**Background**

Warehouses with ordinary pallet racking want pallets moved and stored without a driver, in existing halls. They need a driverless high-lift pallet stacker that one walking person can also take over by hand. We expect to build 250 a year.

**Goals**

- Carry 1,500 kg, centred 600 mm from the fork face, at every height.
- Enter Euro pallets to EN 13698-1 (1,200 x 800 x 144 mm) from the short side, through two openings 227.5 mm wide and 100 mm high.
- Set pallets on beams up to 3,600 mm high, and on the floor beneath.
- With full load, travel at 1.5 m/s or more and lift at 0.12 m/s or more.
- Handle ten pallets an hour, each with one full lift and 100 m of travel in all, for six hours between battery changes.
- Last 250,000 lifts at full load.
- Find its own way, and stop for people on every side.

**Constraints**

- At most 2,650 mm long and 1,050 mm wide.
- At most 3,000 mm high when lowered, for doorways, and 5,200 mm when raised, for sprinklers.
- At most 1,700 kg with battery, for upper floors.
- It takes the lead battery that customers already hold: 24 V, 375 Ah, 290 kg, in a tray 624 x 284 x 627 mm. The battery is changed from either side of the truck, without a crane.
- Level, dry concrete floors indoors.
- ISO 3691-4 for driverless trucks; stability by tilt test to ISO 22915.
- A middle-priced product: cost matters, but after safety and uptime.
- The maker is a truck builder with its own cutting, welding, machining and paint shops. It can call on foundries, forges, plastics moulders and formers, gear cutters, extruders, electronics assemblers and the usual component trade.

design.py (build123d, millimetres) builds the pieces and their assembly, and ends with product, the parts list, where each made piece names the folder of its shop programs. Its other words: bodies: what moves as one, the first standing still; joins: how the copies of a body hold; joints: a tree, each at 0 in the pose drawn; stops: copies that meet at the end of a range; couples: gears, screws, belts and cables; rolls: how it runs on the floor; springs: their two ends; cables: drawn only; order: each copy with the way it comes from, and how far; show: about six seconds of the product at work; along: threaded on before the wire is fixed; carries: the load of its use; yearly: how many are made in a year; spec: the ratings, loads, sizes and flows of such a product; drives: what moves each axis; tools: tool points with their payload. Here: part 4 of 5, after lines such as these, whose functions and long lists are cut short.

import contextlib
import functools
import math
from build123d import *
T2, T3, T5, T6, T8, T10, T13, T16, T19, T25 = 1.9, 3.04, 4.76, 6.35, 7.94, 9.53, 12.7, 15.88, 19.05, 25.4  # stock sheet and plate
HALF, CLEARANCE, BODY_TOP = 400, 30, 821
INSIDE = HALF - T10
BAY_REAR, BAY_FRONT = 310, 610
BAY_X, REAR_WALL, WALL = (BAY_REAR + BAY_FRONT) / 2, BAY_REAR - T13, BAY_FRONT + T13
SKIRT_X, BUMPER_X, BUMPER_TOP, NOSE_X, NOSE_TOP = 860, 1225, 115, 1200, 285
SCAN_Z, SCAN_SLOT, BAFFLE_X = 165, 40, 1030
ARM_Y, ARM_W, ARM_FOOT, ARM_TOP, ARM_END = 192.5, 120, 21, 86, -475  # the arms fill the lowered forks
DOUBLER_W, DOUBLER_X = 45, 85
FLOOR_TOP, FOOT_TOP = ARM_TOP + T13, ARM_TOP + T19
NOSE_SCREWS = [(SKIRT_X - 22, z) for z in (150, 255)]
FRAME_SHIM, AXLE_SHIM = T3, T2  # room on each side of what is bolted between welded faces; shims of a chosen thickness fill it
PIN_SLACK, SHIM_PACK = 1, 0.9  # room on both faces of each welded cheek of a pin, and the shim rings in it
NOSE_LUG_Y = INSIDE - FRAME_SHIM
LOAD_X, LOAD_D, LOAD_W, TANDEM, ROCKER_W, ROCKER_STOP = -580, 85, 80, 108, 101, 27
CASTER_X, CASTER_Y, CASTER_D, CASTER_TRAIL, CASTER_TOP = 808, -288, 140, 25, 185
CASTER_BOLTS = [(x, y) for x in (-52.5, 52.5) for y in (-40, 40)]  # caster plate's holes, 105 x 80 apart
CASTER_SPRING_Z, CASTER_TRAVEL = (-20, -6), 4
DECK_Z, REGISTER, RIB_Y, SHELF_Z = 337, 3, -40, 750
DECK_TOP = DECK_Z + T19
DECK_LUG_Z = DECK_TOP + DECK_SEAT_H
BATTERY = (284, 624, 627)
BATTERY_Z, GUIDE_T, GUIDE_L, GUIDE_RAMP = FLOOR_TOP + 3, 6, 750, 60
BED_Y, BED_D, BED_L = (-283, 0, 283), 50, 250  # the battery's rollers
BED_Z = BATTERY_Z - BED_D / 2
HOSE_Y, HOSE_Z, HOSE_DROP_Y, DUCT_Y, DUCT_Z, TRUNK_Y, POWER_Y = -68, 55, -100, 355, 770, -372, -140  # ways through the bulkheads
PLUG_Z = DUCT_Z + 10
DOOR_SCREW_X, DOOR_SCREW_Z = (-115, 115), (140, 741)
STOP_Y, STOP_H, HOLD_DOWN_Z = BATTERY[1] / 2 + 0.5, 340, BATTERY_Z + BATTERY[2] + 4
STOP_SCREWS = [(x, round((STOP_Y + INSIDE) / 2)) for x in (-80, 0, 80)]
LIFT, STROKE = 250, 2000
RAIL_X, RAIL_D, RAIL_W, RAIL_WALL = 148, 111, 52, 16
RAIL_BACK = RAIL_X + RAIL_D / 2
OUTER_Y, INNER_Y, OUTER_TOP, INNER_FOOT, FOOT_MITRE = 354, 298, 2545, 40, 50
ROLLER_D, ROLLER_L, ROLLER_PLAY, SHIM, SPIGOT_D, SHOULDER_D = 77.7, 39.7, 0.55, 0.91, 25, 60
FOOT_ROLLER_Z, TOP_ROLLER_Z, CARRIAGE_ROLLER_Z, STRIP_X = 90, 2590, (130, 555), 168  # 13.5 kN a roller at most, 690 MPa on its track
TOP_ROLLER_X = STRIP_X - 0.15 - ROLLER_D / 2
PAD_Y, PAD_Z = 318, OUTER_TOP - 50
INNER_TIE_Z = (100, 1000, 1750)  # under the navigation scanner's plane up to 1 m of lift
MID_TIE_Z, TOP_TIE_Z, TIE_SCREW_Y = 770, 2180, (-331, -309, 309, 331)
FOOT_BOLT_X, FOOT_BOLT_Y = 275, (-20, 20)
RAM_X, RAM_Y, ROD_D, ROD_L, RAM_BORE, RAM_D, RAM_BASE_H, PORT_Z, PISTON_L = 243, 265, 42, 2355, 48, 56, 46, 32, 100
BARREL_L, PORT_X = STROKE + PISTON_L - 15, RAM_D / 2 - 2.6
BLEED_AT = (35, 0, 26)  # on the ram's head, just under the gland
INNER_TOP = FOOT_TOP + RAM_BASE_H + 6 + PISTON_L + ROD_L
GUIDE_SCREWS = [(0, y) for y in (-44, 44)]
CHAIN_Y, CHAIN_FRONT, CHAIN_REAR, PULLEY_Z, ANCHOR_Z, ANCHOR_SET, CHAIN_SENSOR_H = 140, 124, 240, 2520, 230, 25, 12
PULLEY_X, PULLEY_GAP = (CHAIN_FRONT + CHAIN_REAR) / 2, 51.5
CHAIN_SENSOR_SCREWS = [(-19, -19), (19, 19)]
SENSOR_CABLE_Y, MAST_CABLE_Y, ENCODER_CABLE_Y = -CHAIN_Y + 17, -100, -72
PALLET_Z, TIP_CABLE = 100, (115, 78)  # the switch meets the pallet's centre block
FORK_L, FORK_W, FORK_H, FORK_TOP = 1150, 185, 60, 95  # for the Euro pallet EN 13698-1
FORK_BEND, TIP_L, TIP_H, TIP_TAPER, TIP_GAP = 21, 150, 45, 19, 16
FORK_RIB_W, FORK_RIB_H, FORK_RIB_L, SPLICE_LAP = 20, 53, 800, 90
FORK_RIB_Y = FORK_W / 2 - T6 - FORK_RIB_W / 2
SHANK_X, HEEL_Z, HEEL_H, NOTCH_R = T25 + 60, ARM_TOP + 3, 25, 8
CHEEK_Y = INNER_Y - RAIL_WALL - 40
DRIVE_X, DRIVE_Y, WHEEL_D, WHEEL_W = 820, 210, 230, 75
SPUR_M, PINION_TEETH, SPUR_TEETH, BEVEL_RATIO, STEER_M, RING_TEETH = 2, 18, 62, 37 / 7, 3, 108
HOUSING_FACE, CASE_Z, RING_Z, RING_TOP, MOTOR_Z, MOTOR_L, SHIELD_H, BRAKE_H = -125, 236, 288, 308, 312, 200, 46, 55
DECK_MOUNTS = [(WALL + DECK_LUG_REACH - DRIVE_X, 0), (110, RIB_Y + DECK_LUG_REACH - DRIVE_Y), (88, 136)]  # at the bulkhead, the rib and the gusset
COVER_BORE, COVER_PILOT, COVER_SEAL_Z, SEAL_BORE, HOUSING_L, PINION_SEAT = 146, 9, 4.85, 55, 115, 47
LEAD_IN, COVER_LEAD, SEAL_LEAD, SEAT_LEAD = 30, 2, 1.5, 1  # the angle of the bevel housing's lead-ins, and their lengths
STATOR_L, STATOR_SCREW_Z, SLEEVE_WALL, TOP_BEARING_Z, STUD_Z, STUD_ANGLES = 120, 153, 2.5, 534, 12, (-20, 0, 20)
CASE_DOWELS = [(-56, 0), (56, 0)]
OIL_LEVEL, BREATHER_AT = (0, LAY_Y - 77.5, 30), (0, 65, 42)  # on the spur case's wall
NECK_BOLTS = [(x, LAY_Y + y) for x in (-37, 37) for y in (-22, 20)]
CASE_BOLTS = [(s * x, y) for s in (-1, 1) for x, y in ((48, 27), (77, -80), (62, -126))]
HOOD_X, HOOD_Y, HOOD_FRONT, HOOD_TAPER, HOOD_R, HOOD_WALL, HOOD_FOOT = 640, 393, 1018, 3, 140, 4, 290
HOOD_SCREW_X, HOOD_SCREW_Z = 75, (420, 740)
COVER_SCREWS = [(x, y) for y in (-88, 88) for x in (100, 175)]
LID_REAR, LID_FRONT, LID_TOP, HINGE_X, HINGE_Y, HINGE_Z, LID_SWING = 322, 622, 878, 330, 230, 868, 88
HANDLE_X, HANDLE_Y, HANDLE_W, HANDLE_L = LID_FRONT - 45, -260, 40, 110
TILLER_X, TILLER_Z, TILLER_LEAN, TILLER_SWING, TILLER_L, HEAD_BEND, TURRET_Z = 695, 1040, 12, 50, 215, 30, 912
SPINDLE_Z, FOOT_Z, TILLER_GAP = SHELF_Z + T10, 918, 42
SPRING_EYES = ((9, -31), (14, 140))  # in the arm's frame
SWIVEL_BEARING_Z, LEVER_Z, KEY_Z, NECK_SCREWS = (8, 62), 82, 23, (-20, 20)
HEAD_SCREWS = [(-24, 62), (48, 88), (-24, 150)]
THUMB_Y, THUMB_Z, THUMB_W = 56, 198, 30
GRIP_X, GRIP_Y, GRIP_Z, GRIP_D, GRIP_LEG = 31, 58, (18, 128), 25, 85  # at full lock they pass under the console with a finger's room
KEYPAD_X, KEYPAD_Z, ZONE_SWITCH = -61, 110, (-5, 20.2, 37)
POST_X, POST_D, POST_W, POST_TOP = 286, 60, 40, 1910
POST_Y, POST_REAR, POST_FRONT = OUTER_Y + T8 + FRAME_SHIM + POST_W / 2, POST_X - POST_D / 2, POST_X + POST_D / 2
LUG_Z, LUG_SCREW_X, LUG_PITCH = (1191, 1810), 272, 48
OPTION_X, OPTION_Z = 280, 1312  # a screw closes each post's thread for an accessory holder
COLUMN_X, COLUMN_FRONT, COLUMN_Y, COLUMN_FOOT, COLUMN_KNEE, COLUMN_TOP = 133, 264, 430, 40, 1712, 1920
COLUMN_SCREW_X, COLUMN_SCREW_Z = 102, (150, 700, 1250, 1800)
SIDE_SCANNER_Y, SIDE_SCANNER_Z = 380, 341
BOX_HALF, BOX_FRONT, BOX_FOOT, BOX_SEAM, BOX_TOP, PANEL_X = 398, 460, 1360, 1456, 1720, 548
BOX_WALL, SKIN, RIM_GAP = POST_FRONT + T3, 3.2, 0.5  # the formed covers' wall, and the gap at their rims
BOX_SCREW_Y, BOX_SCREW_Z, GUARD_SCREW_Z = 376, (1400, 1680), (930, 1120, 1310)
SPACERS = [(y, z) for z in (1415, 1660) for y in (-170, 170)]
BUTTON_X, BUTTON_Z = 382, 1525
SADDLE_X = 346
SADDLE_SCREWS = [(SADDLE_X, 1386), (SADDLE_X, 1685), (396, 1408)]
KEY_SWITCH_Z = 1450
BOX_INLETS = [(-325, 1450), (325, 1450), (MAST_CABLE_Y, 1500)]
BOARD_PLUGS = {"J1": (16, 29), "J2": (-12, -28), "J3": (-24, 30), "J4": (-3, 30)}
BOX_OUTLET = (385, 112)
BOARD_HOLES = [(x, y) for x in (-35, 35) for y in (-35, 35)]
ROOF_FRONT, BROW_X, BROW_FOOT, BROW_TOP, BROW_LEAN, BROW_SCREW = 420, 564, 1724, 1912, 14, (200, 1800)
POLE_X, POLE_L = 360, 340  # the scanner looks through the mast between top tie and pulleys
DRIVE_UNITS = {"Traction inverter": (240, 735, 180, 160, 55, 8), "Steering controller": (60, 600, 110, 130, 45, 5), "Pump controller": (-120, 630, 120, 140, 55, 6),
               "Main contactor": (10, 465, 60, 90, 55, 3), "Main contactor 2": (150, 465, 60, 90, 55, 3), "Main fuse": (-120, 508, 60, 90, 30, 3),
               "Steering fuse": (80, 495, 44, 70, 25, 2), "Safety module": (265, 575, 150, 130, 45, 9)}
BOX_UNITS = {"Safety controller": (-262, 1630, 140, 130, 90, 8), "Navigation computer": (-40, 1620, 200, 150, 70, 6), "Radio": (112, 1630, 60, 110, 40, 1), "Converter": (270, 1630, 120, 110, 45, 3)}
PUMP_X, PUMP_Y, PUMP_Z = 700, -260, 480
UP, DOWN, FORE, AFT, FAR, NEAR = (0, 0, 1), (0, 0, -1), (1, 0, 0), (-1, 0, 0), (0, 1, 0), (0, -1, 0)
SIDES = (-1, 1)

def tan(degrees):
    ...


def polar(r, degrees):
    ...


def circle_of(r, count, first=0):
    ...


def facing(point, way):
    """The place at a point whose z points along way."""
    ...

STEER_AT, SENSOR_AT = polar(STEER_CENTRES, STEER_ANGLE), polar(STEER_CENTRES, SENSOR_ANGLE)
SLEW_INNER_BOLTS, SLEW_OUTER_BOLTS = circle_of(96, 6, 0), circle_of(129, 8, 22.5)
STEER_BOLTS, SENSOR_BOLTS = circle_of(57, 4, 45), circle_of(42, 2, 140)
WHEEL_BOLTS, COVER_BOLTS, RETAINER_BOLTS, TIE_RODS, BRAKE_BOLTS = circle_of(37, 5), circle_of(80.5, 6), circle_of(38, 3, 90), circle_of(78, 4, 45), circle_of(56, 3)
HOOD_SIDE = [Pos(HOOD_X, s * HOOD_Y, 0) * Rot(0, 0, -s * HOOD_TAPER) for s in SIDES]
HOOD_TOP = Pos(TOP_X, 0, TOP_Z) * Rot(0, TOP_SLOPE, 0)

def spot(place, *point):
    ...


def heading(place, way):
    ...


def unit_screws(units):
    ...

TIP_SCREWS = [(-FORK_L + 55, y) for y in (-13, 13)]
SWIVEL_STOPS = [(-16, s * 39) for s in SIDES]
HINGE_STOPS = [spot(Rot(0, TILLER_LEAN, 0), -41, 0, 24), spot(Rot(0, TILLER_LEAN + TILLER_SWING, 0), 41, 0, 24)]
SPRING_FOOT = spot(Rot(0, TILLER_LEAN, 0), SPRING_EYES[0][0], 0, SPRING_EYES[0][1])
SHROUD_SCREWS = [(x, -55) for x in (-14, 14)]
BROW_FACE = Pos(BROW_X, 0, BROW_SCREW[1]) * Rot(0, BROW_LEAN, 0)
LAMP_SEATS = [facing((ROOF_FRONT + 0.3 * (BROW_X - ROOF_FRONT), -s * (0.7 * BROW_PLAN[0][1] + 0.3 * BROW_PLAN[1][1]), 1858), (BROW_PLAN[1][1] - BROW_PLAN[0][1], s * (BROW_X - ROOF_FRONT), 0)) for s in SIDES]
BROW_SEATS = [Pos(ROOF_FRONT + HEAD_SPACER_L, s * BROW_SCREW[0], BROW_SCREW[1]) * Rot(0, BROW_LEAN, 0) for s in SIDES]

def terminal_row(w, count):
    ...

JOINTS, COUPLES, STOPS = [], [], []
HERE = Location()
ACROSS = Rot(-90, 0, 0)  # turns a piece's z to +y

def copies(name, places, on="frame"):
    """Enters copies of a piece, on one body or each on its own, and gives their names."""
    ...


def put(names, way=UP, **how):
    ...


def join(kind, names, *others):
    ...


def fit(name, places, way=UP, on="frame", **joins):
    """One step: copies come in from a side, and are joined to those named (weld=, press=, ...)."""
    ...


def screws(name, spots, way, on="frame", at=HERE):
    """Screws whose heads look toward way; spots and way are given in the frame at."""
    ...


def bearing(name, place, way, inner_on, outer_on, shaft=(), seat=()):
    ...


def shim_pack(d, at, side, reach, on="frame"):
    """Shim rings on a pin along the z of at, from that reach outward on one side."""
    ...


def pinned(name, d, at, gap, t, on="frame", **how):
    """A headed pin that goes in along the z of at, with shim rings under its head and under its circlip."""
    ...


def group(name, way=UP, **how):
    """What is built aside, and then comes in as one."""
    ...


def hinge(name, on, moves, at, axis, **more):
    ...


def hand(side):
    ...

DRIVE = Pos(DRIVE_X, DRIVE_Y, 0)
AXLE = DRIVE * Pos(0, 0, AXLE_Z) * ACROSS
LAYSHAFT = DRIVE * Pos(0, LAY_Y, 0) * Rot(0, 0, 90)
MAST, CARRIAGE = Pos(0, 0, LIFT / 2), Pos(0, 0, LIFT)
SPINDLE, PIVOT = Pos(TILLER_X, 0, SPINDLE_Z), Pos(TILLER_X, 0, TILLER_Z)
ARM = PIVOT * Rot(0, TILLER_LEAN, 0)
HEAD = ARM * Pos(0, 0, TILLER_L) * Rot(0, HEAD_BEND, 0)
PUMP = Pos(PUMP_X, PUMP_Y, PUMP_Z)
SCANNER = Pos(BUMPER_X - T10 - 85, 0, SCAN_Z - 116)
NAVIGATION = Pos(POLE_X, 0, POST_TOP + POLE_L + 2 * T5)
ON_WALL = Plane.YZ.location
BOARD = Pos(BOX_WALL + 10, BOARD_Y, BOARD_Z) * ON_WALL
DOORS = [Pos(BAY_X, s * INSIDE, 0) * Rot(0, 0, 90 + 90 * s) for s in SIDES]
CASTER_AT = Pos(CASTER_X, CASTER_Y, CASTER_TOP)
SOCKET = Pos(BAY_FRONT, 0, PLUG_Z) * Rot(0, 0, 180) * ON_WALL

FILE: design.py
hinge("sensor pinion", "frame", "sensor pinion", spot(DRIVE, *SENSOR_AT, DECK_TOP), UP)
hinge("tiller swivel", "frame", "tiller foot", spot(SPINDLE, 0, 0, 40), UP, range=[-90, 90])
hinge("tiller hinge", "tiller foot", "tiller", PIVOT.position, FAR, range=[0, TILLER_SWING])
hinge("thumb wheels", "tiller", "thumb wheels", spot(HEAD, 0, 0, THUMB_Z), FAR, range=[-40, 40], holds_by=["Travel switch-1", "Travel shaft-1"])  # the switch's own spring centres them and holds no other setting
hinge("caster swivel", "caster race", "caster fork", (CASTER_X, CASTER_Y, CASTER_TOP - 27), UP)
hinge("caster wheel", "caster fork", "caster wheel", (CASTER_X - CASTER_TRAIL, CASTER_Y, CASTER_D / 2), FAR)
hinge("battery lid", "frame", "lid", (HINGE_X, 0, HINGE_Z), NEAR, range=[0, LID_SWING], holds_by=["Hinge base-1", "Hinge leaf-1"])
hinge("navigation head", "frame", "navigation head", spot(NAVIGATION, 0, 0, 75), UP)

with group("chassis"):  # MAG welded in a jig
    floor = fit("Battery floor", Pos(BAY_X, 0, ARM_TOP))
    arms = fit("Support arm", [Pos(0, s * ARM_Y, 0) for s in SIDES], DOWN, weld=floor)
    for s, arm in zip(SIDES, arms):
        fit("Arm doubler", Pos(0, s * (ARM_Y - (ARM_W + DOUBLER_W) / 2), (ARM_FOOT + ARM_TOP) / 2) * Rot(90 + 90 * s, 0, 0), DOWN, weld=[arm, *floor])
    rear_wall = fit("Rear bulkhead", Pos(REAR_WALL, 0, 0), weld=floor + arms)
    front_wall = fit("Front bulkhead", Pos(BAY_FRONT, 0, 0), FORE, weld=floor + arms)
    for s, wall in zip(SIDES, (rear_wall, front_wall)):
        fit("Battery guide", Pos(BAY_X + s * (BAY_FRONT - BAY_REAR - GUIDE_T) / 2, 0, FLOOR_TOP) * Rot(0, 0, 90 + 90 * s), weld=wall)
    ARM_CHEEKS = {s: fit("Arm cheek", [Pos(LOAD_X, s * ARM_Y + k * (ROCKER_W + T10) / 2, LOAD_D / 2) for k in SIDES], weld=[arm]) for s, arm in zip(SIDES, arms)}
    rib = fit("Centre rib", Pos(WALL, RIB_Y, 0), FORE, weld=front_wall)
    gusset = fit("Deck gusset", Pos(WALL, 346, DECK_LUG_Z), FORE, weld=front_wall)
    for mount, turn, carrier in zip(DECK_MOUNTS, (0, 90, 0), (front_wall, rib, gusset)):
        fit("Deck lug", DRIVE * Pos(*mount, DECK_LUG_Z) * Rot(0, 0, turn), FORE, weld=carrier)
    caster_deck = fit("Caster deck", Pos(CASTER_X, CASTER_Y, CASTER_TOP + T2), FORE, weld=front_wall + rib)
    fit("Tiller shelf", Pos(TILLER_X, 0, SHELF_Z), FORE, weld=front_wall)
    fit("Cover bracket", [Pos(0, y, 0) for x, y in COVER_SCREWS[::2]], FORE, weld=front_wall)
    fit("Hood lug", [side * Pos(HOOD_SCREW_X, -s * (HOOD_WALL + T6 / 2), z) for s, side in zip(SIDES, HOOD_SIDE) for z in HOOD_SCREW_Z], FORE, weld=front_wall)
    sides = [fit("Side plate", Pos(0, s * (HALF - T10 / 2), 0), (0, s, 0), weld=floor + rear_wall + front_wall)[0] for s in SIDES]
    join("weld", caster_deck, sides[:1])
    for at, side in zip(DOORS, sides):
        fit("Door bar", at, weld=[side])
    fit("Battery keeper", [Pos(BAY_X, s * (BATTERY[1] / 2 - 8), HOLD_DOWN_Z) for s in SIDES], weld=rear_wall + front_wall)

fit("Wall grommet", [facing((REAR_WALL, y, z), FORE) for y, z in ((HOSE_Y, HOSE_Z), (TRUNK_Y, DUCT_Z), (-TRUNK_Y, DUCT_Z))], AFT)
fit("Wall grommet", [facing((BAY_FRONT, y, z), FORE) for y, z in ((HOSE_Y, HOSE_Z), (-DUCT_Y, DUCT_Z), (DUCT_Y, DUCT_Z))], FORE)
fit("Wall grommet", Pos(PUMP_X, HOSE_DROP_Y, CASTER_TOP + T2))
fit("Power grommet", facing((BAY_FRONT, POWER_Y, PLUG_Z), FORE), FORE)

for body, y in zip(("near bed roller", "middle bed roller", "far bed roller"), BED_Y):
    at = facing((BAY_X, y, BED_Z), FORE)
    hinge(body, "frame", body, at.position, FORE)
    put(copies("Bed axle", at) + copies("Bed roller", at, body), DOWN)
fit("Axle shim", [Pos(x, y, BED_Z) * Rot(0, 90, 0) * Rot(90, 0, 0) for x in (BAY_REAR + AXLE_SHIM / 2, BAY_FRONT - AXLE_SHIM / 2) for y in BED_Y], DOWN)
for x, way in ((REAR_WALL, AFT), (WALL, FORE)):
    screws("Cap screw M8x25", [(x, y, BED_Z) for y in BED_Y], way)

LOAD_WHEELS, ROCK = [], math.degrees(math.asin(2 / ROCKER_STOP))
for s in SIDES:
    rocker, at = f"{hand(s)} rocker", Pos(LOAD_X, s * ARM_Y, LOAD_D / 2) * ACROSS
    hinge(rocker, "frame", rocker, at.position, FAR, range=[-ROCK, ROCK])
    with group(rocker, DOWN):
        axles = []
        plate = fit("Rocker plate", at * Pos(0, 0, -41.5 - T8 / 2), on=rocker)
        fit("Rocker bush", at * Pos(0, 0, -49.5), NEAR, rocker, press=plate)
        for k in SIDES:
            body, hub = f"{hand(s)} load wheel {'a' if k < 0 else 'b'}", at * Pos(k * TANDEM / 2, 0, 0)
            hinge(body, rocker, body, hub.position, FAR)
            with group(body, FAR):
                wheel = fit("Load wheel", hub, on=body)
                rings = [bearing("Bearing 6204", hub * Pos(0, 0, e * 33 - 7), (0, e, 0), rocker, body, seat=wheel)[0][0] for e in SIDES]
                axles += fit("Load axle", hub, FAR, rocker, press=rings + plate)
                for e in SIDES:
                    fit("Shim ring", hub * Pos(0, 0, e * 40.75 - 0.75), (0, e, 0), rocker)
            LOAD_WHEELS.append([body, *wheel])
        plate = fit("Rocker plate", at * Pos(0, 0, 41.5 + T8 / 2), FAR, rocker, press=axles)
        fit("Rocker bush", at * Pos(0, 0, 41.5), FAR, rocker, press=plate)
        for k in SIDES:
            shim_pack(20, at, k, ROCKER_W / 2 - SHIM_PACK)
    pinned("Rocker pin", 20, at * facing((0, 0, 0), (0, 0, -s)), ROCKER_W, T10)
    stop = fit("Dowel 8x120", at * Pos(0, -ROCKER_STOP, -60), (0, s, 0), press=ARM_CHEEKS[s])
    STOPS += [{"joint": rocker, "at": k * ROCK, "between": plate + stop} for k in SIDES]

fit("Caster shim", CASTER_AT, DOWN)
put(copies("Caster plate", CASTER_AT) + copies("Caster spring", CASTER_AT * Pos(0, 0, CASTER_SPRING_Z[0])) + copies("Caster race", CASTER_AT, "caster race") + copies("Caster fork", CASTER_AT, "caster fork")
    + copies("Caster wheel", Pos(CASTER_X - CASTER_TRAIL, CASTER_Y, CASTER_D / 2) * ACROSS, "caster wheel"), DOWN)
for s in SIDES:
    put(copies("Cap screw M10x25", [facing((CASTER_X + x, CASTER_Y + y, CASTER_TOP - 12), DOWN) for x, y in CASTER_BOLTS if s * y > 0]), path=[[0, 0, -35], [0, 15 * s, 0], [0, 0, -190]])

with group("drive deck", FORE):
    fit("Drive deck", DRIVE * Pos(0, 0, DECK_Z))
    fit("Deck seat", [DRIVE * Pos(x, y, DECK_TOP) for x, y in DECK_MOUNTS])
screws("Cap screw M16x50", [(x, y, DECK_Z) for x, y in DECK_MOUNTS], DOWN, at=DRIVE)
with group("steering sensor", path=[[0, 0, 90], [400, 0, 0]]):
    at = DRIVE * Pos(*SENSOR_AT, RING_Z + 2)
    put(copies("Steering sensor", DRIVE * Pos(*SENSOR_AT, DECK_TOP)) + copies("Steering sensor shaft", at, "sensor pinion"))
    fit("Sensor pinion", at, DOWN, "sensor pinion")
    fit("Circlip 12", at * Pos(0, 0, -1.05), DOWN, "sensor pinion", snap=["Steering sensor shaft-1"])
put(copies("Cap screw M5x12", [DRIVE * Pos(*SENSOR_AT, DECK_TOP) * Pos(x, y, 5) for x, y in SENSOR_BOLTS]), path=[[0, 0, 140], [400, 0, 0]])
for unit, (y, z, *_) in DRIVE_UNITS.items():
    fit(unit.removesuffix(" 2"), Pos(WALL, y, z) * ON_WALL, FORE)
screws("Cap screw M5x12", [(WALL + 5, y, z) for y, z in unit_screws(DRIVE_UNITS)], FORE)
with group("steering motor"):
    at = DRIVE * Pos(*STEER_AT, RING_Z + 1)
    put(copies("Steering motor", DRIVE * Pos(*STEER_AT, DECK_TOP)) + copies("Steering output", at, "steering pinion"))
    fit("Steering pinion", at, DOWN, "steering pinion")
    fit("Circlip 20", at * Pos(0, 0, -1.25), DOWN, "steering pinion", snap=["Steering output-1"])
screws("Cap screw M8x25", [(x, y, 12) for x, y in STEER_BOLTS], UP, at=DRIVE * Pos(*STEER_AT, DECK_TOP))

with group("drive unit", DOWN):  # both stages share one oil bath, filled until the spur teeth dip; the flange sealant on both faces of the spur case isn't drawn
    unit, face = "drive unit", AXLE * Pos(0, 0, HOUSING_FACE)
    housing = fit("Bevel housing", face, on=unit)
    wheel_bearing, _ = bearing("Wheel bearing", AXLE * Pos(0, 0, -64), NEAR, "drive wheel", unit, seat=housing)
    fit("Bearing retainer", face * Pos(0, 0, 61 - T3), NEAR, unit)
    screws("Cap screw M5x12", [(x, y, 61 - T3) for x, y in RETAINER_BOLTS], DOWN, unit, face)
    fit("Wheel seal", face * Pos(0, 0, HOUSING_L - SEAL_LEAD) * Rot(180, 0, 0), FAR, unit, press=housing)
    fit("Wheel shaft", AXLE, FAR, "drive wheel", press=wheel_bearing)
    fit("Crown shim", AXLE * Pos(0, 0, -65), NEAR, "drive wheel")  # chosen to set the bevel pair's backlash
    fit("Crown wheel", AXLE, NEAR, "drive wheel")
    fit("Shaft washer", AXLE * Pos(0, 0, -110 - T10), NEAR, "drive wheel")
    screws("Sunk screw M10x30", [(0, 0, -110 - T10)], DOWN, "drive wheel", AXLE)
    with group("gear cover", NEAR):
        fit("Gear cover", face, on=unit)
        fit("Cover seal", face * Pos(0, 0, COVER_SEAL_Z), FAR, unit)
    screws("Cap screw M6x16", [(x, y, -8) for x, y in COVER_BOLTS], DOWN, unit, face)
    screws("Oil plug", [(0, 54, -8)], DOWN, unit, face)
    with group("layshaft"):
        layshaft = fit("Bevel pinion", LAYSHAFT, on="layshaft")
        fit("Shim ring", LAYSHAFT * Pos(0, 0, CASE_Z - 45.5), on="layshaft")  # chosen to the pinion's marked mounting distance
        bearing("Pinion bearing", LAYSHAFT * Pos(0, 0, CASE_Z - 44), UP, "layshaft", unit, layshaft, housing)
    case = DRIVE * Pos(0, 0, CASE_Z)
    spur_case = fit("Spur case", case, on=unit)
    fit("Dowel 8x20", [DRIVE * Pos(x, y, RING_Z - 10) for x, y in CASE_DOWELS], UP, unit, press=spur_case)
    screws("Level plug", [OIL_LEVEL], NEAR, unit, case)
    screws("Breather", [BREATHER_AT], FAR, unit, case)
    screws("Sunk screw M10x30", [(x, y, CASE_Z + 12) for x, y in NECK_BOLTS], UP, unit, DRIVE)
    fit("Spur wheel", LAYSHAFT * Pos(0, 0, 254), on="layshaft")
    fit("Shaft nut", LAYSHAFT * Pos(0, 0, 274), on="layshaft")
    with group("gearbox lid"):
        ring_gear = fit("Ring gear", DRIVE * Pos(0, 0, RING_Z), on=unit)
        fit("Motor seal", DRIVE * Pos(0, 0, RING_Z + 10) * Rot(180, 0, 0), DOWN, unit, press=ring_gear)
        with group("rotor"):
            motor_shaft = fit("Motor shaft", DRIVE, on="rotor")
            fit("Traction rotor", DRIVE * Pos(0, 0, MOTOR_Z + MOTOR_L / 2), DOWN, "rotor", press=motor_shaft)
            bearing("Bearing 6205", DRIVE * Pos(0, 0, 305), DOWN, "rotor", unit, motor_shaft, ring_gear)
            bearing("Bearing 6204", DRIVE * Pos(0, 0, TOP_BEARING_Z), UP, "rotor", unit, motor_shaft)
        fit("Key 5x5", [DRIVE * Pos(5, 0, 264), DRIVE * Pos(5.5, 0, TOP_BEARING_Z + 38)], FORE, "rotor", press=motor_shaft)
        fit("Motor pinion", DRIVE * Pos(0, 0, 253), DOWN, "rotor")
        fit("Circlip 16", DRIVE * Pos(0, 0, 251.95), DOWN, "rotor", snap=motor_shaft)
    screws("Sunk screw M8x35", [(x, y, RING_TOP) for x, y in CASE_BOLTS if y < 0], UP, unit, DRIVE)
    screws("Sunk screw M8x45", [(x, y, RING_TOP + 12) for x, y in CASE_BOLTS if y > 0], UP, unit, DRIVE)
    put(copies("Slewing inner ring", DRIVE * Pos(0, 0, RING_TOP), unit) + copies("Slewing outer ring", DRIVE * Pos(0, 0, RING_TOP)))
    screws("Cap screw M8x40", [(x, y, RING_TOP + 28) for x, y in SLEW_INNER_BOLTS], UP, unit, DRIVE)
    fit("Stator sleeve", DRIVE * Pos(0, 0, MOTOR_Z + 8), on=unit)
    with group("stator"):
        motor_housing = fit("Motor housing", DRIVE * Pos(0, 0, MOTOR_Z), on=unit)
        fit("Traction stator", DRIVE * Pos(0, 0, MOTOR_Z + MOTOR_L / 2), UP, unit, press=motor_housing)
        screws("Set screw M8x10", [(74, 0, MOTOR_Z + STATOR_SCREW_Z)], FORE, unit, DRIVE)
    shield = DRIVE * Pos(0, 0, MOTOR_Z + MOTOR_L + SHIELD_H)
    screws("Tie rod", [(x, y, 12) for x, y in TIE_RODS], UP, unit, shield)
    fit("Wave washer", DRIVE * Pos(0, 0, TOP_BEARING_Z + 14), on=unit)
    with group("motor shield"):
        fit("Motor shield", shield * Pos(0, 0, -SHIELD_H), on=unit)
        for angle in STUD_ANGLES:
            screws("Motor stud", [(86, 0, STUD_Z - SHIELD_H)], FORE, unit, shield * Rot(0, 0, angle))
    screws("Nut M6", [(x, y, 0) for x, y in TIE_RODS], UP, unit, shield)
    put(copies("Brake magnet", shield, unit) + copies("Brake disc", shield, "rotor"))
    screws("Cap screw M6x65", [(x, y, BRAKE_H) for x, y in BRAKE_BOLTS], UP, unit, shield)
    put(copies("Motor encoder", shield * Pos(0, 0, BRAKE_H), unit) + copies("Motor encoder hub", shield * Pos(0, 0, BRAKE_H), "rotor"))
    screws("Set screw M4x6", [(11.99, 0, BRAKE_H + 31)], FORE, "rotor", shield)
    screws("Cap screw M5x12", [(0, y, BRAKE_H + 5) for y in (-36, 36)], UP, unit, shield)
    with group("drive wheel", FAR):
        wheel_centre = fit("Wheel centre", AXLE, on="drive wheel")
        tyre = put(copies("Tyre band", AXLE * Pos(0, 0, -WHEEL_W / 2), "drive wheel") + copies("Drive tyre", AXLE, "drive wheel"), FAR)
        join("press", tyre[:1], wheel_centre)
    screws("Cap screw M10x25", [(x, y, 20) for x, y in WHEEL_BOLTS], UP, "drive wheel", AXLE)
put(copies("Cap screw M8x30", [DRIVE * Pos(x, y, DECK_TOP) for x, y in SLEW_OUTER_BOLTS]), path=[[0, 0, 340], [400, 0, 0]])

put(copies("Valve block", PUMP) + copies("Pump motor", PUMP * Pos(0, 0, 30)) + copies("Gear pump", PUMP * Pos(0, 0, -30)) + copies("Oil tank", PUMP * Pos(0, 0, -30)),
    path=[[0, 0, 100], [700, 0, 0]])
screws("Sunk screw M10x30", [(BAY_FRONT, PUMP_Y + y, PUMP_Z) for y in (-41, 41)], AFT)


def roller(name, kind, on, at, side, way, seat=()):
    """A combined roller that points to that side."""
    place = facing(at, (0, side, 0))
    with group(name, way):
        hub, tread = put(copies(f"{kind} hub", place, on) + copies(f"{kind} ring", place, name))
        fit("Roller shim", place, (0, -side, 0), on)
    join("press", [hub], seat)
    hinge(name, on, name, spot(place, 0, 0, 21), FAR)
    return tread


def chain_anchors(name, at, t, on, sensor=0):
    """Both anchor bolts in a bar of thickness t; a nut and its lock nut under it set each chain's length.
    On a sensor the bolt floats, with no nut above the bar, so that nothing but the chain draws it up."""
    seats = [at * Pos(0, s * CHAIN_Y, 0) for s in SIDES]
    for s, seat in zip(SIDES, seats):
        if sensor:
            fit("Chain sensor", seat, DOWN, on)
            screws("Cap screw M5x12", [(x, y, -4) for x, y in CHAIN_SENSOR_SCREWS], DOWN, on, seat)
            fit("Chain anchor", seat * Pos(0, 0, t + ANCHOR_SET), on=on)
        else:
            with group(f"{hand(s)} {name} anchor"):
                fit("Chain anchor", seat * Pos(0, 0, t + ANCHOR_SET), on=on)
                fit("Nut M16", seat * Pos(0, 0, t), DOWN, on)
    for z in (-sensor, -sensor - 14.8):
        screws("Nut M16", [(0, s * CHAIN_Y, z) for s in SIDES], DOWN, on, at)


with group("mast"):
    with group("outer mast"):
        foot_tie = fit("Foot tie", Pos(0, 0, ARM_TOP))
        rails = [fit(f"{hand(s).title()} outer rail", Pos(RAIL_X, s * OUTER_Y, 0) * Rot(0, 0, 90 - 90 * s), AFT, weld=foot_tie)[0] for s in SIDES]
        fit("Middle tie", Pos(0, 0, MID_TIE_Z), FORE, weld=rails)
        top_tie = fit("Top tie", Pos(0, 0, TOP_TIE_Z), FORE, weld=rails)
        fit("Top tie web", Pos(REAR_WALL - 14, 0, TOP_TIE_Z - 100), FORE, weld=top_tie)
        for s, one in zip(SIDES, rails):
            fit("Portal lug", [Pos(LUG_SCREW_X, s * (OUTER_Y + T8 / 2), z) for z in LUG_Z], (0, s, 0), weld=[one])
            fit("Roller plate", Pos(RAIL_X, s * (OUTER_Y - RAIL_WALL + T16 / 2), 0), weld=[one])
    fit("Ram guide", [Pos(RAM_X, s * RAM_Y, TOP_TIE_Z + T19) for s in SIDES])
    screws("Cap screw M8x20", [(RAM_X + x, s * RAM_Y + y, TOP_TIE_Z + T19 + T8) for s in SIDES for x, y in GUIDE_SCREWS], UP)
    for s in SIDES:
        at = Pos(RAM_X, s * RAM_Y, FOOT_TOP) * Rot(0, 0, -90 * s)
        neck = Pos(spot(at, 0, 0, RAM_BASE_H + BARREL_L - 10))
        with group(f"{hand(s)} ram"):
            barrel = fit("Ram barrel", at * Pos(0, 0, RAM_BASE_H))
            fit("Ram base", at, DOWN, weld=barrel)
            fit("Ram head", neck, weld=barrel)
            with group(f"{hand(s)} piston"):
                piston = MAST * at * Pos(0, 0, RAM_BASE_H + 6)
                fit("Piston rod", piston * Pos(0, 0, PISTON_L), on="inner mast")
                fit("Guide ring", piston * Pos(0, 0, 8.05), DOWN, "inner mast", snap=fit("Piston", piston, DOWN, "inner mast"))
            with group(f"{hand(s)} gland"):
                gland = fit("Ram gland", neck * Pos(0, 0, 31))
                fit("Gland seal", neck * Pos(0, 0, 39.65), DOWN)
                fit("Rod seal", neck * Pos(0, 0, 63.5))
                fit("Wiper", neck * Pos(0, 0, 89), press=gland)
        screws("Cap screw M10x30", [(0, 0, -T19)], DOWN, at=at)
        put(copies("Burst valve", at * facing((PORT_X, 0, PORT_Z), FORE)), path=[[0, -s * 20, 0], [150, 0, 0]])
        screws("Bleed valve", [BLEED_AT], FORE, at=neck)
    fit("Hose tee", Pos(RAM_X, HOSE_Y, FOOT_TOP), FORE)
    screws("Cap screw M5x12", [(RAM_X + 28, HOSE_Y + y, FOOT_TOP + 5) for y in (-15, 15)], UP)
    fit("Height encoder", Pos(RAM_X, 0, TOP_TIE_Z + T19))
    screws("Cap screw M5x12", [(RAM_X, y, TOP_TIE_Z + T19 + 5) for y in (-43, 43)], UP)
    chain_anchors("fixed", Pos(CHAIN_REAR, 0, TOP_TIE_Z), T19, "frame", CHAIN_SENSOR_H)
    screws("Cable gland", [(CHAIN_REAR, y, TOP_TIE_Z + T19) for y in (MAST_CABLE_Y, ENCODER_CABLE_Y)], UP)
    with group("inner mast"):
        on = "inner mast"
        mast_head = fit("Mast head", MAST * Pos(0, 0, INNER_TOP), on=on)
        rails = [fit(f"{hand(s).title()} inner rail", MAST * Pos(RAIL_X, s * INNER_Y, 0) * Rot(0, 0, 90 - 90 * s), DOWN, on, weld=mast_head)[0] for s in SIDES]
        fit("Inner tie", [MAST * Pos(RAIL_BACK - RAIL_WALL / 2, 0, z) for z in INNER_TIE_Z], FORE, on, weld=rails)
        fit("Pulley cheek", [MAST * Pos(PULLEY_X, s * CHAIN_Y + k * (PULLEY_GAP + T10) / 2, PULLEY_Z) for s in SIDES for k in SIDES], FORE, on, weld=mast_head)
        for s, one in zip(SIDES, rails):
            fit("Roller track", MAST * Pos(STRIP_X, s * (INNER_Y + 17), 0), (0, s, 0), on, weld=[one])
        for s, one in zip(SIDES, rails):
            roller(f"{hand(s)} foot roller", "Roller", on, spot(MAST, RAIL_X + ROLLER_PLAY, s * INNER_Y, FOOT_ROLLER_Z), s, (0, s, 0), [one])
            screws("Sunk screw M16x40", [(RAIL_X + ROLLER_PLAY, s * (INNER_Y - RAIL_WALL), FOOT_ROLLER_Z)], (0, -s, 0), on, MAST)
            body, at = f"{hand(s)} pulley", MAST * facing((PULLEY_X, s * CHAIN_Y, PULLEY_Z), (0, s, 0))
            hinge(body, on, body, at.position, FAR)
            with group(body, FORE):
                pulley = fit("Chain pulley", at, on=body)
                for z in (-17, 0):
                    bearing("Pulley bearing", at * Pos(0, 0, z), (0, s, 0), on, body, seat=pulley)
                for k in SIDES:
                    fit("Pulley spacer", at * Pos(0, 0, 20.85 * k), (0, s * k, 0), on)
                    shim_pack(25, at, k, PULLEY_GAP / 2 - SHIM_PACK, on)
            pinned("Pulley pin", 25, at, PULLEY_GAP, T10, on, path=[[0, -s * 85, 0], [200, 0, 0]])
        with group("carriage", DOWN):
            on = "carriage"
            apron = fit("Carriage plate", CARRIAGE, on=on)
            for s in SIDES:
                with group(f"{hand(s)} fork", AFT):
                    fork = fit("Fork", CARRIAGE * Pos(0, s * ARM_Y, FORK_TOP), on=on, weld=apron)
                    fit("Fork rib", [CARRIAGE * Pos(-FORK_RIB_L / 2, s * ARM_Y + k * FORK_RIB_Y, FORK_TOP - T6) * Rot(0, 0, 90 - 90 * k) for k in SIDES], DOWN, on, weld=fork + apron)
                    fit("Tip splice", [CARRIAGE * Pos(0, s * ARM_Y, FORK_TOP - TIP_H + T19 / 2) * Rot(90 - 90 * k, 0, 0) for k in SIDES], DOWN, on, weld=fork)
            heels = fit("Heel bar", [CARRIAGE * Pos(0, s * ARM_Y, HEEL_Z) for s in SIDES], FORE, on, weld=apron)
            cheeks = [fit("Carriage cheek", CARRIAGE * Pos(0, s * (CHEEK_Y - T25 / 2), 0), FORE, on, weld=[*apron, heel])[0] for s, heel in zip(SIDES, heels)]
            for s, heel in zip(SIDES, heels):
                fit("Fork shank", [CARRIAGE * Pos(0, s * ARM_Y + k * FORK_RIB_Y, 0) for k in SIDES], FORE, on, weld=[*apron, heel])
            fit("Anchor bar", CARRIAGE * Pos(CHAIN_FRONT, 0, ANCHOR_Z), FORE, on, weld=cheeks)
            for s, cheek in zip(SIDES, cheeks):
                for level, z, flange in zip(("lower", "upper"), CARRIAGE_ROLLER_Z, (1, -1)):  # each on the flange that the load presses it against
                    at = CARRIAGE * Pos(RAIL_X + flange * ROLLER_PLAY, s * CHEEK_Y, z)
                    roller(f"{hand(s)} {level} roller", "Roller", on, at.position, s, (0, s, 0), [cheek])
                    screws("Roller washer", [(0, -s * T25, 0)], (0, -s, 0), on, at)
                    screws("Cap screw M16x50", [(0, -s * (T25 + 6), 0)], (0, -s, 0), on, at)
            chain_anchors("carriage", CARRIAGE * Pos(CHAIN_FRONT, 0, ANCHOR_Z), 30, on)
            screws("Cable gland", [(CHAIN_FRONT, MAST_CABLE_Y, ANCHOR_Z + 30)], UP, on, CARRIAGE)
            fit("Tip sensor", [CARRIAGE * Pos(TIP_SCREWS[0][0], s * ARM_Y, FORK_TOP - T6) for s in SIDES], DOWN, on)
            screws("Sunk screw M5x16", [(x, s * ARM_Y + y, FORK_TOP) for s in SIDES for x, y in TIP_SCREWS], UP, on, CARRIAGE)
            fit("Pallet switch", CARRIAGE * Pos(0, 0, PALLET_Z) * Rot(0, 0, 180) * ON_WALL, AFT, on)
            screws("Cap screw M5x12", [(-5, 0, PALLET_Z + z) for z in (-43, 43)], AFT, on, CARRIAGE)
    screws("Cap screw M12x45", [(RAM_X, s * RAM_Y, INNER_TOP + T25) for s in SIDES], UP, "inner mast", MAST)
    for s in SIDES:
        tread = roller(f"{hand(s)} top roller", "Top roller", "frame", (TOP_ROLLER_X, s * (OUTER_Y - RAIL_WALL), TOP_ROLLER_Z), -s, UP)
        COUPLES.append({"follows": f"{hand(s)} top roller", "drive": "mast lift", "between": [tread, f"Roller track-{1 + (s > 0)}"], "friction": True})
        screws("Fitted screw", [(TOP_ROLLER_X, s * (OUTER_Y - RAIL_WALL + T16), TOP_ROLLER_Z)], (0, s, 0))
        screws("Mast pad", [(STRIP_X + 16.3 + 40, s * PAD_Y, PAD_Z)], FORE)
        screws("Nut M16", [(RAIL_BACK, s * PAD_Y, PAD_Z)], FORE)
put(copies("Cap screw M12x35", [Pos(FOOT_BOLT_X, s * ARM_Y + y, FOOT_TOP) for s in SIDES for y in FOOT_BOLT_Y]), path=[[0, 0, 85], [-1500, 0, 0]])
screws("Button screw M10x30", [(BAY_REAR, y, MID_TIE_Z + T19 / 2) for y in TIE_SCREW_Y], FORE)

put(copies("Battery socket", SOCKET) + copies("Battery plug", SOCKET))
screws("Button screw M5x10", [(BAY_FRONT - 5, 0, PLUG_Z + z) for z in (-25, 25)], AFT)
for s in SIDES:
    at = Pos(HINGE_X, s * HINGE_Y, HINGE_Z)
    put(copies("Hinge base", at) + copies("Hinge leaf", at, "lid"))
    screws("Cap screw M5x12", [(-15, y, -30) for y in (-18, 18)], FORE, at=at)

with group("tiller bearing"):
    on = "tiller foot"
    spindle_housing = fit("Spindle housing", SPINDLE)
    low, high = SWIVEL_BEARING_Z
    lower, _ = bearing("Bearing 6005", SPINDLE * Pos(0, 0, low), UP, on, "frame", seat=spindle_housing)
    fit("Spindle spacer", SPINDLE * Pos(0, 0, low + 12))
    upper, _ = bearing("Bearing 6005", SPINDLE * Pos(0, 0, high), UP, on, "frame", seat=spindle_housing)
    fit("Bore circlip 47", SPINDLE * Pos(0, 0, high + 12.05), snap=spindle_housing)
    swivel_stops = fit("Dowel 12x40", [SPINDLE * Pos(x, y, 52.5) for x, y in SWIVEL_STOPS], press=spindle_housing)
    with group("tiller spindle"):
        spindle = fit("Tiller spindle", SPINDLE, UP, on, press=lower + upper)
        swivel_lever = fit("Swivel lever", SPINDLE * Pos(0, 0, LEVER_Z), UP, on, weld=spindle)
        fit("Key 8x7", Pos(TILLER_X + 8.5, 0, FOOT_Z + KEY_Z), FORE, on, press=spindle)
    fit("Circlip 25", SPINDLE * Pos(0, 0, 6.75), DOWN, on, snap=spindle)
put(copies("Cap screw M8x25", [SPINDLE * facing((x, y, -T10), DOWN) for x, y in circle_of(45, 4, 45)]), path=[[0, 0, -66], [500, 0, 0]])
at = SPINDLE * Pos(0, 0, -T10) * Rot(180, 0, 0)
put(copies("Tiller sensor", at) + copies("Tiller sensor hub", at, "tiller foot"), path=[[0, 0, -42], [500, 0, 0]])
screws("Set screw M4x6", [(18.49, 0, 31)], FORE, "tiller foot", at)
screws("Cap screw M5x12", [(0, y, 5) for y in (-36, 36)], UP, at=at)

fit("Top cover", HOOD_TOP * Pos(0, 0, 0.05))
with group("lid"):
    lid = fit("Battery lid", Pos(HINGE_X, 0, HINGE_Z), on="lid")
    fit("Lid foot", [Pos(LID_FRONT - 120, s * (HALF + 2.5 - T2 - 4), BODY_TOP) for s in SIDES], DOWN, "lid", weld=lid)
    fit("Lid handle", Pos(HANDLE_X, HANDLE_Y, LID_TOP), UP, "lid", snap=lid)
screws("Button screw M5x10", [(HINGE_X + 12, s * HINGE_Y + y, LID_TOP) for s in SIDES for y in (-18, 18)], UP, "lid")

with group("portal", path=[[0, 0, 70], [400, 0, 0]]):
    roof = fit("Portal roof", HERE)
    for s in SIDES:
        post = fit(f"{hand(s).title()} post", Pos(POST_X, s * POST_Y, 0), DOWN, weld=roof)
        fit("Post sleeve", [facing((LUG_SCREW_X, s * (POST_Y - POST_W / 2), z + k * LUG_PITCH / 2), (0, s, 0)) for z in LUG_Z for k in SIDES], (0, s, 0), weld=post)
    pole = fit("Scanner pole", Pos(POLE_X, 0, POST_TOP + T5), weld=roof)
    fit("Scanner plate", NAVIGATION * Pos(0, 0, -T5), weld=pole)
    for s in SIDES:
        join("crimp", screws("Rivet nut M6", [(POST_FRONT, s * BOX_SCREW_Y, z) for z in (*GUARD_SCREW_Z, *BOX_SCREW_Z)], FORE), [f"{hand(s).title()} post-1"])
        option = [(OPTION_X, s * (POST_Y + POST_W / 2), OPTION_Z)]
        join("crimp", screws("Rivet nut M5", option, (0, s, 0)), [f"{hand(s).title()} post-1"])
        screws("Button screw M5x12", option, (0, s, 0))
    fit("Roof grommet", Pos(POLE_X, 0, POST_TOP), DOWN)
    fit("Roof grommet", facing((ROOF_FRONT - T5, 0, BROW_SCREW[1]), FORE), FORE)
    put(copies("Navigation base", NAVIGATION) + copies("Navigation head", NAVIGATION, "navigation head"))
    screws("Button screw M6x12", [(x, y, -T5) for x, y in circle_of(47, 3)], DOWN, at=NAVIGATION)
    fit("Horn", Pos(ROOF_FRONT, 90, BROW_SCREW[1]) * ON_WALL, FORE)
    screws("Button screw M5x10", [(ROOF_FRONT + 5, 90, BROW_SCREW[1] + z) for z in (-33, 33)], FORE)
    fit("Head spacer", [Pos(ROOF_FRONT, s * BROW_SCREW[0], BROW_SCREW[1]) for s in SIDES], FORE)
    screws("Cap screw M6x16", [(ROOF_FRONT - T5, s * BROW_SCREW[0], BROW_SCREW[1]) for s in SIDES], AFT)
put(copies("Portal shim", [Pos(LUG_SCREW_X, s * (OUTER_Y + T8 + FRAME_SHIM / 2), z) for s in SIDES for z in LUG_Z]), path=[[70, 0, 0], [0, 0, -150], [900, 0, 0]])
for s in SIDES:
    screws("Button screw M8x55", [(LUG_SCREW_X, s * (POST_Y + POST_W / 2), z + k * LUG_PITCH / 2) for z in LUG_Z for k in SIDES], (0, s, 0))
put(copies("Mast guard", Pos(POST_FRONT, 0, 0)), path=[[0, 0, 120], [1000, 0, 0]])
screws("Guard screw", [(POST_FRONT + 4, s * BOX_SCREW_Y, z) for s in SIDES for z in GUARD_SCREW_Z], FORE)
with group("control box", FORE):
    control_box = fit("Control box", Pos(POST_FRONT, 0, 0))
    join("crimp", screws("Rivet nut M5", [(BOX_WALL, y, z) for y, z in unit_screws(BOX_UNITS)], FORE), control_box)
    fit("Grommet", [facing((POST_FRONT, y, z), FORE) for y, z in BOX_INLETS], FORE)
    fit("Grommet", Pos(*BOX_OUTLET, BOX_TOP - T3))
    for unit, (y, z, *_) in BOX_UNITS.items():
        fit(unit, Pos(BOX_WALL, y, z) * ON_WALL, FORE)
    screws("Button screw M5x16", [(BOX_WALL + 5, y, z) for y, z in unit_screws(BOX_UNITS)], FORE)
    screws("Board pillar", [(x, y, -10) for x, y in BOARD_HOLES], UP, at=BOARD)
    fit("Interface board", BOARD, FORE)
    screws("Cap screw M3x6", [(x, y, 1.6) for x, y in BOARD_HOLES], UP, at=BOARD)
    for switch, s, z in (("Stop button", -1, BUTTON_Z), ("Stop button", 1, BUTTON_Z), ("Key switch", 1, KEY_SWITCH_Z)):
        screws(switch, [(BUTTON_X, s * BOX_HALF, z)], (0, s, 0))
        put(copies("Panel nut", facing((BUTTON_X, s * (BOX_HALF - T3), z), (0, -s, 0))), path=[[0, -s * 45, 0], [150, 0, 0]])
    fit("Cover spacer", [facing((BOX_WALL, y, z), FORE) for y, z in SPACERS], FORE)
    screws("Button screw M6x12", [(POST_FRONT, y, z) for y, z in SPACERS], AFT)
put(copies("Button screw M6x16", [facing((BOX_WALL, s * BOX_SCREW_Y, z), FORE) for s in SIDES for z in BOX_SCREW_Z]), path=[[950, 0, 0]])
for s in SIDES:
    fit("Harness saddle", [facing((x, s * (BOX_HALF - T3), z), (0, -s, 0)) for x, z in SADDLE_SCREWS], (0, -s, 0))
    screws("Button screw M5x10", [(x, s * BOX_HALF, z) for x, z in SADDLE_SCREWS], (0, s, 0))
fit("Harness saddle", Pos(SADDLE_X, 0, BOX_FOOT + T3), UP)
screws("Button screw M5x10", [(SADDLE_X, 0, BOX_FOOT)], DOWN)
fit("Control cover", HERE, FORE)
screws("Cover screw", [(PANEL_X, y, z) for y, z in SPACERS[2:]], FORE)
fit("Console", HERE, FORE)
put(copies("Operator panel", Pos(PANEL_X, 0, SPACERS[0][1]) * ON_WALL) + copies("Panel screen", Pos(PANEL_X, 0, SPACERS[0][1]) * ON_WALL), FORE)
join("glue", ["Panel screen-1"], ["Operator panel-1"])
screws("Cap screw M6x16", [(PANEL_X + 4, y, z) for y, z in SPACERS[:2]], FORE)

with group("signal head", FORE):
    fit("Signal head", HERE)
    for seat in LAMP_SEATS:
        screws("Signal lamp", [(0, 0, 0)], UP, at=seat)
        screws("Panel nut", [(0, 0, -SKIN)], DOWN, at=seat)
screws("Cover screw", [spot(seat, SKIN, 0, 0) for seat in BROW_SEATS], heading(BROW_FACE, FORE))
for s in SIDES:
    with group(f"{hand(s)} column", (0, s, 0)):
        fit(f"{hand(s).title()} column", HERE)
        at = Pos(COLUMN_X, s * (SIDE_SCANNER_Y + 30), SIDE_SCANNER_Z)
        put(copies("Side scanner", at) + copies("Side scanner window", at * Pos(-30, 0, -53)), AFT)
        screws("Button screw M5x10", [(T2, -s * 30, z) for z in (-35, 35)], FORE, at=at)
    screws("Button screw M6x12", [(COLUMN_SCREW_X, s * (OUTER_Y + T2), z) for z in COLUMN_SCREW_Z], (0, s, 0))


def head_half(side):
    with group(f"{hand(side)} head half", (0, side, 0)):
        fit(f"{hand(side).title()} head half", HEAD, on="tiller")
        fit("Loop grip", HEAD * Pos(GRIP_X, side * GRIP_Y, sum(GRIP_Z) / 2) * Rot(-90 * side, 0, 0), (0, side, 0), "tiller")
        screws("Button screw M8x20", [(GRIP_X, side * (GRIP_Y - 3), z) for z in GRIP_Z], (0, -side, 0), "tiller", HEAD)


with group("tiller"):
    on = "tiller foot"
    foot = fit("Tiller foot", Pos(TILLER_X, 0, FOOT_Z), on=on)
    cheeks = [fit("Tiller cheek", PIVOT * Pos(0, s * (TILLER_GAP + T5) / 2, 0), (0, s, 0), on, weld=foot)[0] for s in SIDES]
    with group("tiller arm", heading(ARM, UP)):
        tiller_arm = fit("Tiller arm", ARM, on="tiller")
        for s in SIDES:
            fit("Tiller bush", PIVOT * facing((0, s * 20, 0), (0, -s, 0)), (0, s, 0), "tiller", press=tiller_arm)
            shim_pack(12, PIVOT * ACROSS, s, TILLER_GAP / 2 - SHIM_PACK, on)
            join("crimp", screws("Rivet nut M5", [(x, s * 20, TILLER_L - 42) for x in NECK_SCREWS], (0, s, 0), "tiller", ARM), tiller_arm)
        screws("Zone switch", [ZONE_SWITCH], FAR, "tiller", ARM)
        (x0, z0), (x1, z1) = SPRING_EYES
        fit("Gas spring", ARM * Pos(x0, 0, z0) * Rot(0, math.degrees(math.atan2(x1 - x0, z1 - z0)), 0), heading(ARM, DOWN), "tiller")
        fit("Dowel 6x40", ARM * Pos(x1, -20, z1) * ACROSS, NEAR, "tiller", press=tiller_arm)
    pinned("Tiller pin", 12, PIVOT * ACROSS, TILLER_GAP, T5, on)
    fit("Dowel 6x50", PIVOT * Pos(SPRING_FOOT + (0, -25, 0)) * ACROSS, NEAR, on, press=cheeks)
    hinge_stops = fit("Stop pin", [PIVOT * Pos(at + (0, -25, 0)) * ACROSS for at in HINGE_STOPS], NEAR, on, press=cheeks)
    thumb = HEAD * Pos(0, 0, THUMB_Z) * ACROSS
    head_half(1)
    screws("Button screw M5x16", [(x, 23, TILLER_L - 42) for x in NECK_SCREWS], FAR, "tiller", ARM)
    put(copies("Travel switch", thumb, "tiller") + copies("Travel shaft", thumb, "thumb wheels"), NEAR)
    fit("Belly button", HEAD * Pos(0, 0, 229.05), NEAR, "tiller")
    fit("Tiller keypad", HEAD * Pos(KEYPAD_X - 0.05, 0, KEYPAD_Z) * Rot(0, -90, 0), NEAR, "tiller")
    head_half(-1)
    screws("Button screw M5x16", [(x, -23, TILLER_L - 42) for x in NECK_SCREWS], NEAR, "tiller", ARM)
    screws("Tapping screw", [(x, -3, z) for x, z in HEAD_SCREWS], NEAR, "tiller", HEAD)
    for s in SIDES:
        fit("Thumb wheel", thumb * Rot(90 - 90 * s, 0, 0) * Pos(0, 0, THUMB_Y), (0, s, 0), "thumb wheels")
        screws("Cap screw M3x6", [(0, s * (THUMB_Y + THUMB_W - 3), THUMB_Z)], (0, s, 0), "thumb wheels", HEAD)
screws("Set screw M8x10", [(TILLER_X + 25.49, 0, FOOT_Z + z) for z in (12, 34)], FORE, "tiller foot")
for s in SIDES:
    fit("Tiller shroud", PIVOT * Rot(0, 0, 90 - 90 * s), (0, s, 0), "tiller foot")
    screws("Button screw M5x8", [(x, s * (24 + T5), z) for x, z in SHROUD_SCREWS], (0, s, 0), "tiller foot", PIVOT)

# What a service takes off comes last.
with group("nose", FORE):
    bumper = fit("Bumper", HERE)
    ledge = fit("Bumper ledge", Pos(0, 0, BUMPER_TOP), weld=bumper)
    band = fit("Nose band", HERE, weld=ledge)
    lugs = fit("Nose lug", [Pos(0, s * (NOSE_LUG_Y - T10 / 2), 0) for s in SIDES], weld=ledge + band)
    baffle = fit("Nose baffle", Pos(BAFFLE_X, 0, 0))
    fit("Nose lid", Pos(0, 0, NOSE_TOP), weld=band + baffle + lugs)
    with group("front scanner", DOWN):
        fit("Scanner bracket", SCANNER)
        put(copies("Front scanner", SCANNER) + copies("Front scanner window", SCANNER * Pos(0, 0, 92)))
        screws("Cap screw M5x12", [(0, y, -T6) for y in (-35, 35)], DOWN, at=SCANNER)
    screws("Button screw M6x16", [(85 + T10, y, 38) for y in (-35, 35)], FORE, at=SCANNER)
for (x, z), k in zip(NOSE_SCREWS, SIDES):
    fit("Nose shim", [Pos(x, s * (INSIDE - FRAME_SHIM / 2), z) * Rot(0, -90 * k, 0) for s in SIDES], (0, 0, k))
for s in SIDES:
    screws("Button screw M10x25", [(x, s * HALF, z) for x, z in NOSE_SCREWS], (0, s, 0))
fit("Hood", HERE, FORE)
for s, side in zip(SIDES, HOOD_SIDE):
    screws("Cover screw", [(HOOD_SCREW_X, 0, z) for z in HOOD_SCREW_Z], (0, s, 0), at=side)
fit("Hood top", HERE, heading(HOOD_TOP, FORE))
screws("Button screw M5x12", [(x, y, 3.05) for x, y in COVER_SCREWS], UP, at=HOOD_TOP)
fit("Battery", Pos(BAY_X, 0, BATTERY_Z), NEAR)  # rests on its three rollers
for s, at in zip(SIDES, DOORS):
    fit("Battery stop", Pos(BAY_X, 0, FLOOR_TOP) * Rot(0, 0, 90 - 90 * s), (0, s, 0))
    put(copies("Cap screw M10x25", [Pos(BAY_X + x, s * y, FLOOR_TOP + T6) for x, y in STOP_SCREWS]), path=[[0, 0, 90], [0, s * 200, 0]])
    fit("Battery door", at * Pos(0, 0, FLOOR_TOP), (0, s, 0))
    screws("Button screw M6x12", [(x, -T3, z) for x in DOOR_SCREW_X for z in DOOR_SCREW_Z], NEAR, at=at)

COUPLES += [
    {"follows": "fork lift", "drive": "mast lift", "ratio": 1, "cable": True},  # two leaf chains, drawn as cables, double the rams' stroke
    {"follows": "layshaft", "drive": "traction", "ratio": BEVEL_RATIO, "between": ["Bevel pinion-1", "Crown wheel-1"], "unit": True},
    {"follows": "traction rotor", "drive": "layshaft", "ratio": -SPUR_TEETH / PINION_TEETH, "between": ["Motor pinion-1", "Spur wheel-1"]},
    {"follows": "steering pinion", "drive": "steering", "ratio": -RING_TEETH / PINION_TEETH, "between": ["Steering pinion-1", "Ring gear-1"]},
    {"follows": "sensor pinion", "drive": "steering", "ratio": -RING_TEETH / PINION_TEETH, "between": ["Sensor pinion-1", "Ring gear-1"]}]


# ---------------------------------------------------------------- chains, hoses and harness

def cable(d, finish, *way):
    """A run through corner points, bent at 3.4 diameters; a body's name among them holds for the points after it."""
    body, corners = "frame", []
    for item in way:
        if isinstance(item, str):
            body = item
        else:
            corners.append((body, Vector(item)))
    runs = [(b[1] - a[1]).normalized() for a, b in zip(corners, corners[1:])]
    through = [(*corners[0], runs[0])]
    for (body, at), a, b in zip(corners[1:], runs, runs[1:]):
        cut = 3.4 * d * max(tan(a.get_angle(b) / 2), 0.15)
        through += [(body, at - a * cut, a), (body, at + b * cut, b)]
    through.append((*corners[-1], runs[-1]))
    return {"d": d, "finish": finish, "through": [[body, list(at), list(run)] for body, at, run in through]}


def over_pulley(y):
    r = (CHAIN_REAR - CHAIN_FRONT) / 2
    return [["inner mast", [PULLEY_X + r * c, y, PULLEY_Z + LIFT / 2 + r * s], [-s, 0, c]] for c, s in (polar(1, a) for a in range(0, 181, 45))]


def terminal(unit, k, lane):
    """A unit's terminal, and the point in front of it where its cable turns."""
    y, z, w, h, depth, count = {**DRIVE_UNITS, **BOX_UNITS}[unit]
    y += terminal_row(w, count)[k][0]
    return [((WALL if unit in DRIVE_UNITS else BOX_WALL) + depth + 8, y, z), (lane, y, z)]


def plug(name, lane):
    at = spot(BOARD, *BOARD_PLUGS[name], 1.6)
    return [at, (lane, at.Y, at.Z)]


def to(points):
    return points[::-1]


def riser(side, x, dz):
    """Up inside a column and into the control box."""
    y, z = BOX_INLETS[side > 0]
    return [(x, -side * TRUNK_Y, z + dz), (x + 45, y, z + dz)]


def duct(side, dz):
    """From the drive compartment over the battery, and up a column."""
    z, x = DUCT_Z + dz, 222 + dz
    return [(665, side * DUCT_Y, z), (580, side * DUCT_Y, z), (340, -side * TRUNK_Y, z), (x, -side * TRUNK_Y, z), *riser(side, x, -dz)]


def inlet(k, lane, dz):
    return (lane, BOX_INLETS[k][0], BOX_INLETS[k][1] + dz)


def over_motor(x, y, z):
    """Over the traction motor and down beside the steering axis, where the lead twists."""
    return [spot(DRIVE, -52, y, z), spot(DRIVE, x, y, z), "drive unit", spot(DRIVE, x, y, 705)]


def up_tiller(y):
    """Through the hollow spindle and past the hinge."""
    return [(TILLER_X, y, 675), (TILLER_X, y, 700), "tiller foot", (TILLER_X, y, 972), (TILLER_X - 18, y, 1000), "tiller"]


PLUS, MINUS, SIGNAL, MOTOR_LEAD = "red plastic", "black rubber", "#6d7075 plastic", "#d8691e plastic"
POLE_Z = BATTERY_Z + BATTERY[2] - 20
BRAKE_TOP = MOTOR_Z + MOTOR_L + SHIELD_H + BRAKE_H
fork_feed = cable(6, SIGNAL, *terminal("Navigation computer", 0, 425), inlet(2, 425, 5), inlet(2, CHAIN_REAR, 5), (CHAIN_REAR, MAST_CABLE_Y, TOP_TIE_Z + 90), (CHAIN_REAR, SENSOR_CABLE_Y, TOP_TIE_Z + 180), (CHAIN_REAR, SENSOR_CABLE_Y, TOP_TIE_Z + 210))
fork_feed["through"] += over_pulley(SENSOR_CABLE_Y) + cable(6, SIGNAL, "carriage", *[spot(CARRIAGE, *at) for at in (
    (CHAIN_FRONT, SENSOR_CABLE_Y, 405), (CHAIN_FRONT, SENSOR_CABLE_Y, 385), (CHAIN_FRONT, MAST_CABLE_Y, 310), (CHAIN_FRONT, MAST_CABLE_Y, 190), (70, 0, PALLET_Z + 4), (0, 0, PALLET_Z + 4))])["through"]

# Supply rails; grey cables, the steering motor's and the converter's outputs have several cores, with their return among them
#   24 V power: battery 375 Ah, 320 A plug, slow 300 A fuse and two 400 A contactors in series, on 70 mm2; branches of 50 mm2.
#   Travel takes 142 A and a lift 167 A for 30 s; the controllers hold their sum to 320 A.
#     Traction inverter: motor, 150 A rated and 350 A peak, by three leads of 35 mm2 on studs; one channel of the motor encoder.
#     Pump controller 250 A: pump motor (two leads of 35 mm2) and the lowering valve's coil.
#     Steering controller, behind its own 40 A fuse: steering motor with its encoder, wheel-angle encoder, tiller encoder, travel switch, belly switch and keypad.
#   24 V automation: 10 A control fuse, far column, key switch, DC/DC converter 8 A. The key's line precharges the controllers before the contactors close.
#     Navigation computer: radio, navigation scanner, operator panel, pallet switch and tip sensors; CAN to the three controllers and the safety controller.
#     Safety controller: both stop buttons, reset and mode keys, height encoder, chain sensors, and the three scanners, whose fields it switches by speed, angle and height.
#     Safety module, on the safety controller's safe bus: motor encoder, wheel-angle encoder and the tiller's zone switch come in; each contactor has its own output,
#       and its mirror contact is read back. A scanner or the tiller stops the truck by safe torque off and the brake (1 A); a stop button also opens both contactors.
#     Interface board 2 A: lamps and horn.
CABLES = [
    *[{"d": 12, "finish": "blackened steel", "through": [["frame", [CHAIN_REAR, y, TOP_TIE_Z + T19 + ANCHOR_SET + 50], UP], *over_pulley(y), ["carriage", [CHAIN_FRONT, y, ANCHOR_Z + ANCHOR_SET + 80 + LIFT], DOWN]]}
      for y in (-CHAIN_Y, CHAIN_Y)],  # leaf chains BL444, 44 kN for 8 kN each, drawn round
    cable(1, "steel", (RAM_X, 0, TOP_TIE_Z + T19 + 83), "inner mast", spot(MAST, RAM_X, 0, INNER_TOP)),  # draw wire
    cable(12, MINUS, spot(PUMP, 0, 78, 0), (PUMP_X, HOSE_DROP_Y, PUMP_Z), (PUMP_X, HOSE_DROP_Y, 165), (PUMP_X, HOSE_Y, HOSE_Z), (RAM_X, HOSE_Y, HOSE_Z), (RAM_X, HOSE_Y, FOOT_TOP)),  # pressure hose
    *[cable(12, "zinc steel", (RAM_X, HOSE_Y + s * 40, FOOT_TOP + PORT_Z), (RAM_X, s * (RAM_Y - PORT_X - 24), FOOT_TOP + PORT_Z)) for s in SIDES],  # steel pipes 12 x 1.5, drawn as cables
    cable(14, PLUS, (BAY_X + 34, 277, POLE_Z), (BAY_X + 34, 277, PLUG_Z), (574, 200, PLUG_Z), (574, 115, PLUG_Z)),
    cable(14, MINUS, (BAY_X - 34, 277, POLE_Z), (BAY_X - 34, 277, PLUG_Z), (558, 170, PLUG_Z), (558, 115, PLUG_Z)),
    cable(14, PLUS, (574, -53, PLUG_Z), (574, POWER_Y + 7, PLUG_Z), (770, POWER_Y + 7, PLUG_Z), *to(terminal("Main fuse", 0, 770))),
    cable(14, MINUS, (558, -53, PLUG_Z), (558, POWER_Y - 8, PLUG_Z), (736, POWER_Y - 8, PLUG_Z), *to(terminal("Pump controller", 2, 736))),
    cable(14, PLUS, *terminal("Main fuse", 2, 735), *to(terminal("Main contactor", 0, 735))),
    cable(14, PLUS, *terminal("Main contactor", 2, 735), *to(terminal("Main contactor 2", 0, 735))),
    cable(12, PLUS, *terminal("Main contactor 2", 2, 728), *to(terminal("Pump controller", 3, 728))),
    cable(12, PLUS, *terminal("Main contactor 2", 2, 728), *to(terminal("Traction inverter", 0, 728))),
    cable(12, MINUS, *terminal("Pump controller", 2, 750), *to(terminal("Traction inverter", 4, 750))),
    cable(8, PLUS, *terminal("Main contactor 2", 2, 714), *to(terminal("Steering fuse", 1, 714))),
    cable(5, PLUS, *terminal("Steering fuse", 0, 706), *to(terminal("Steering controller", 0, 706))),
    cable(5, MINUS, *terminal("Pump controller", 2, 712), *to(terminal("Steering controller", 1, 712))),
    cable(10, PLUS, *terminal("Pump controller", 0, 812), spot(PUMP, 112, 18, 190), spot(PUMP, 72, 18, 190)),
    cable(10, MINUS, *terminal("Pump controller", 1, 826), spot(PUMP, 126, -18, 190), spot(PUMP, 72, -18, 190)),
    cable(5, SIGNAL, *terminal("Pump controller", 4, 845), spot(PUMP, 145, -25, 0), spot(PUMP, 112, -25, 0)),
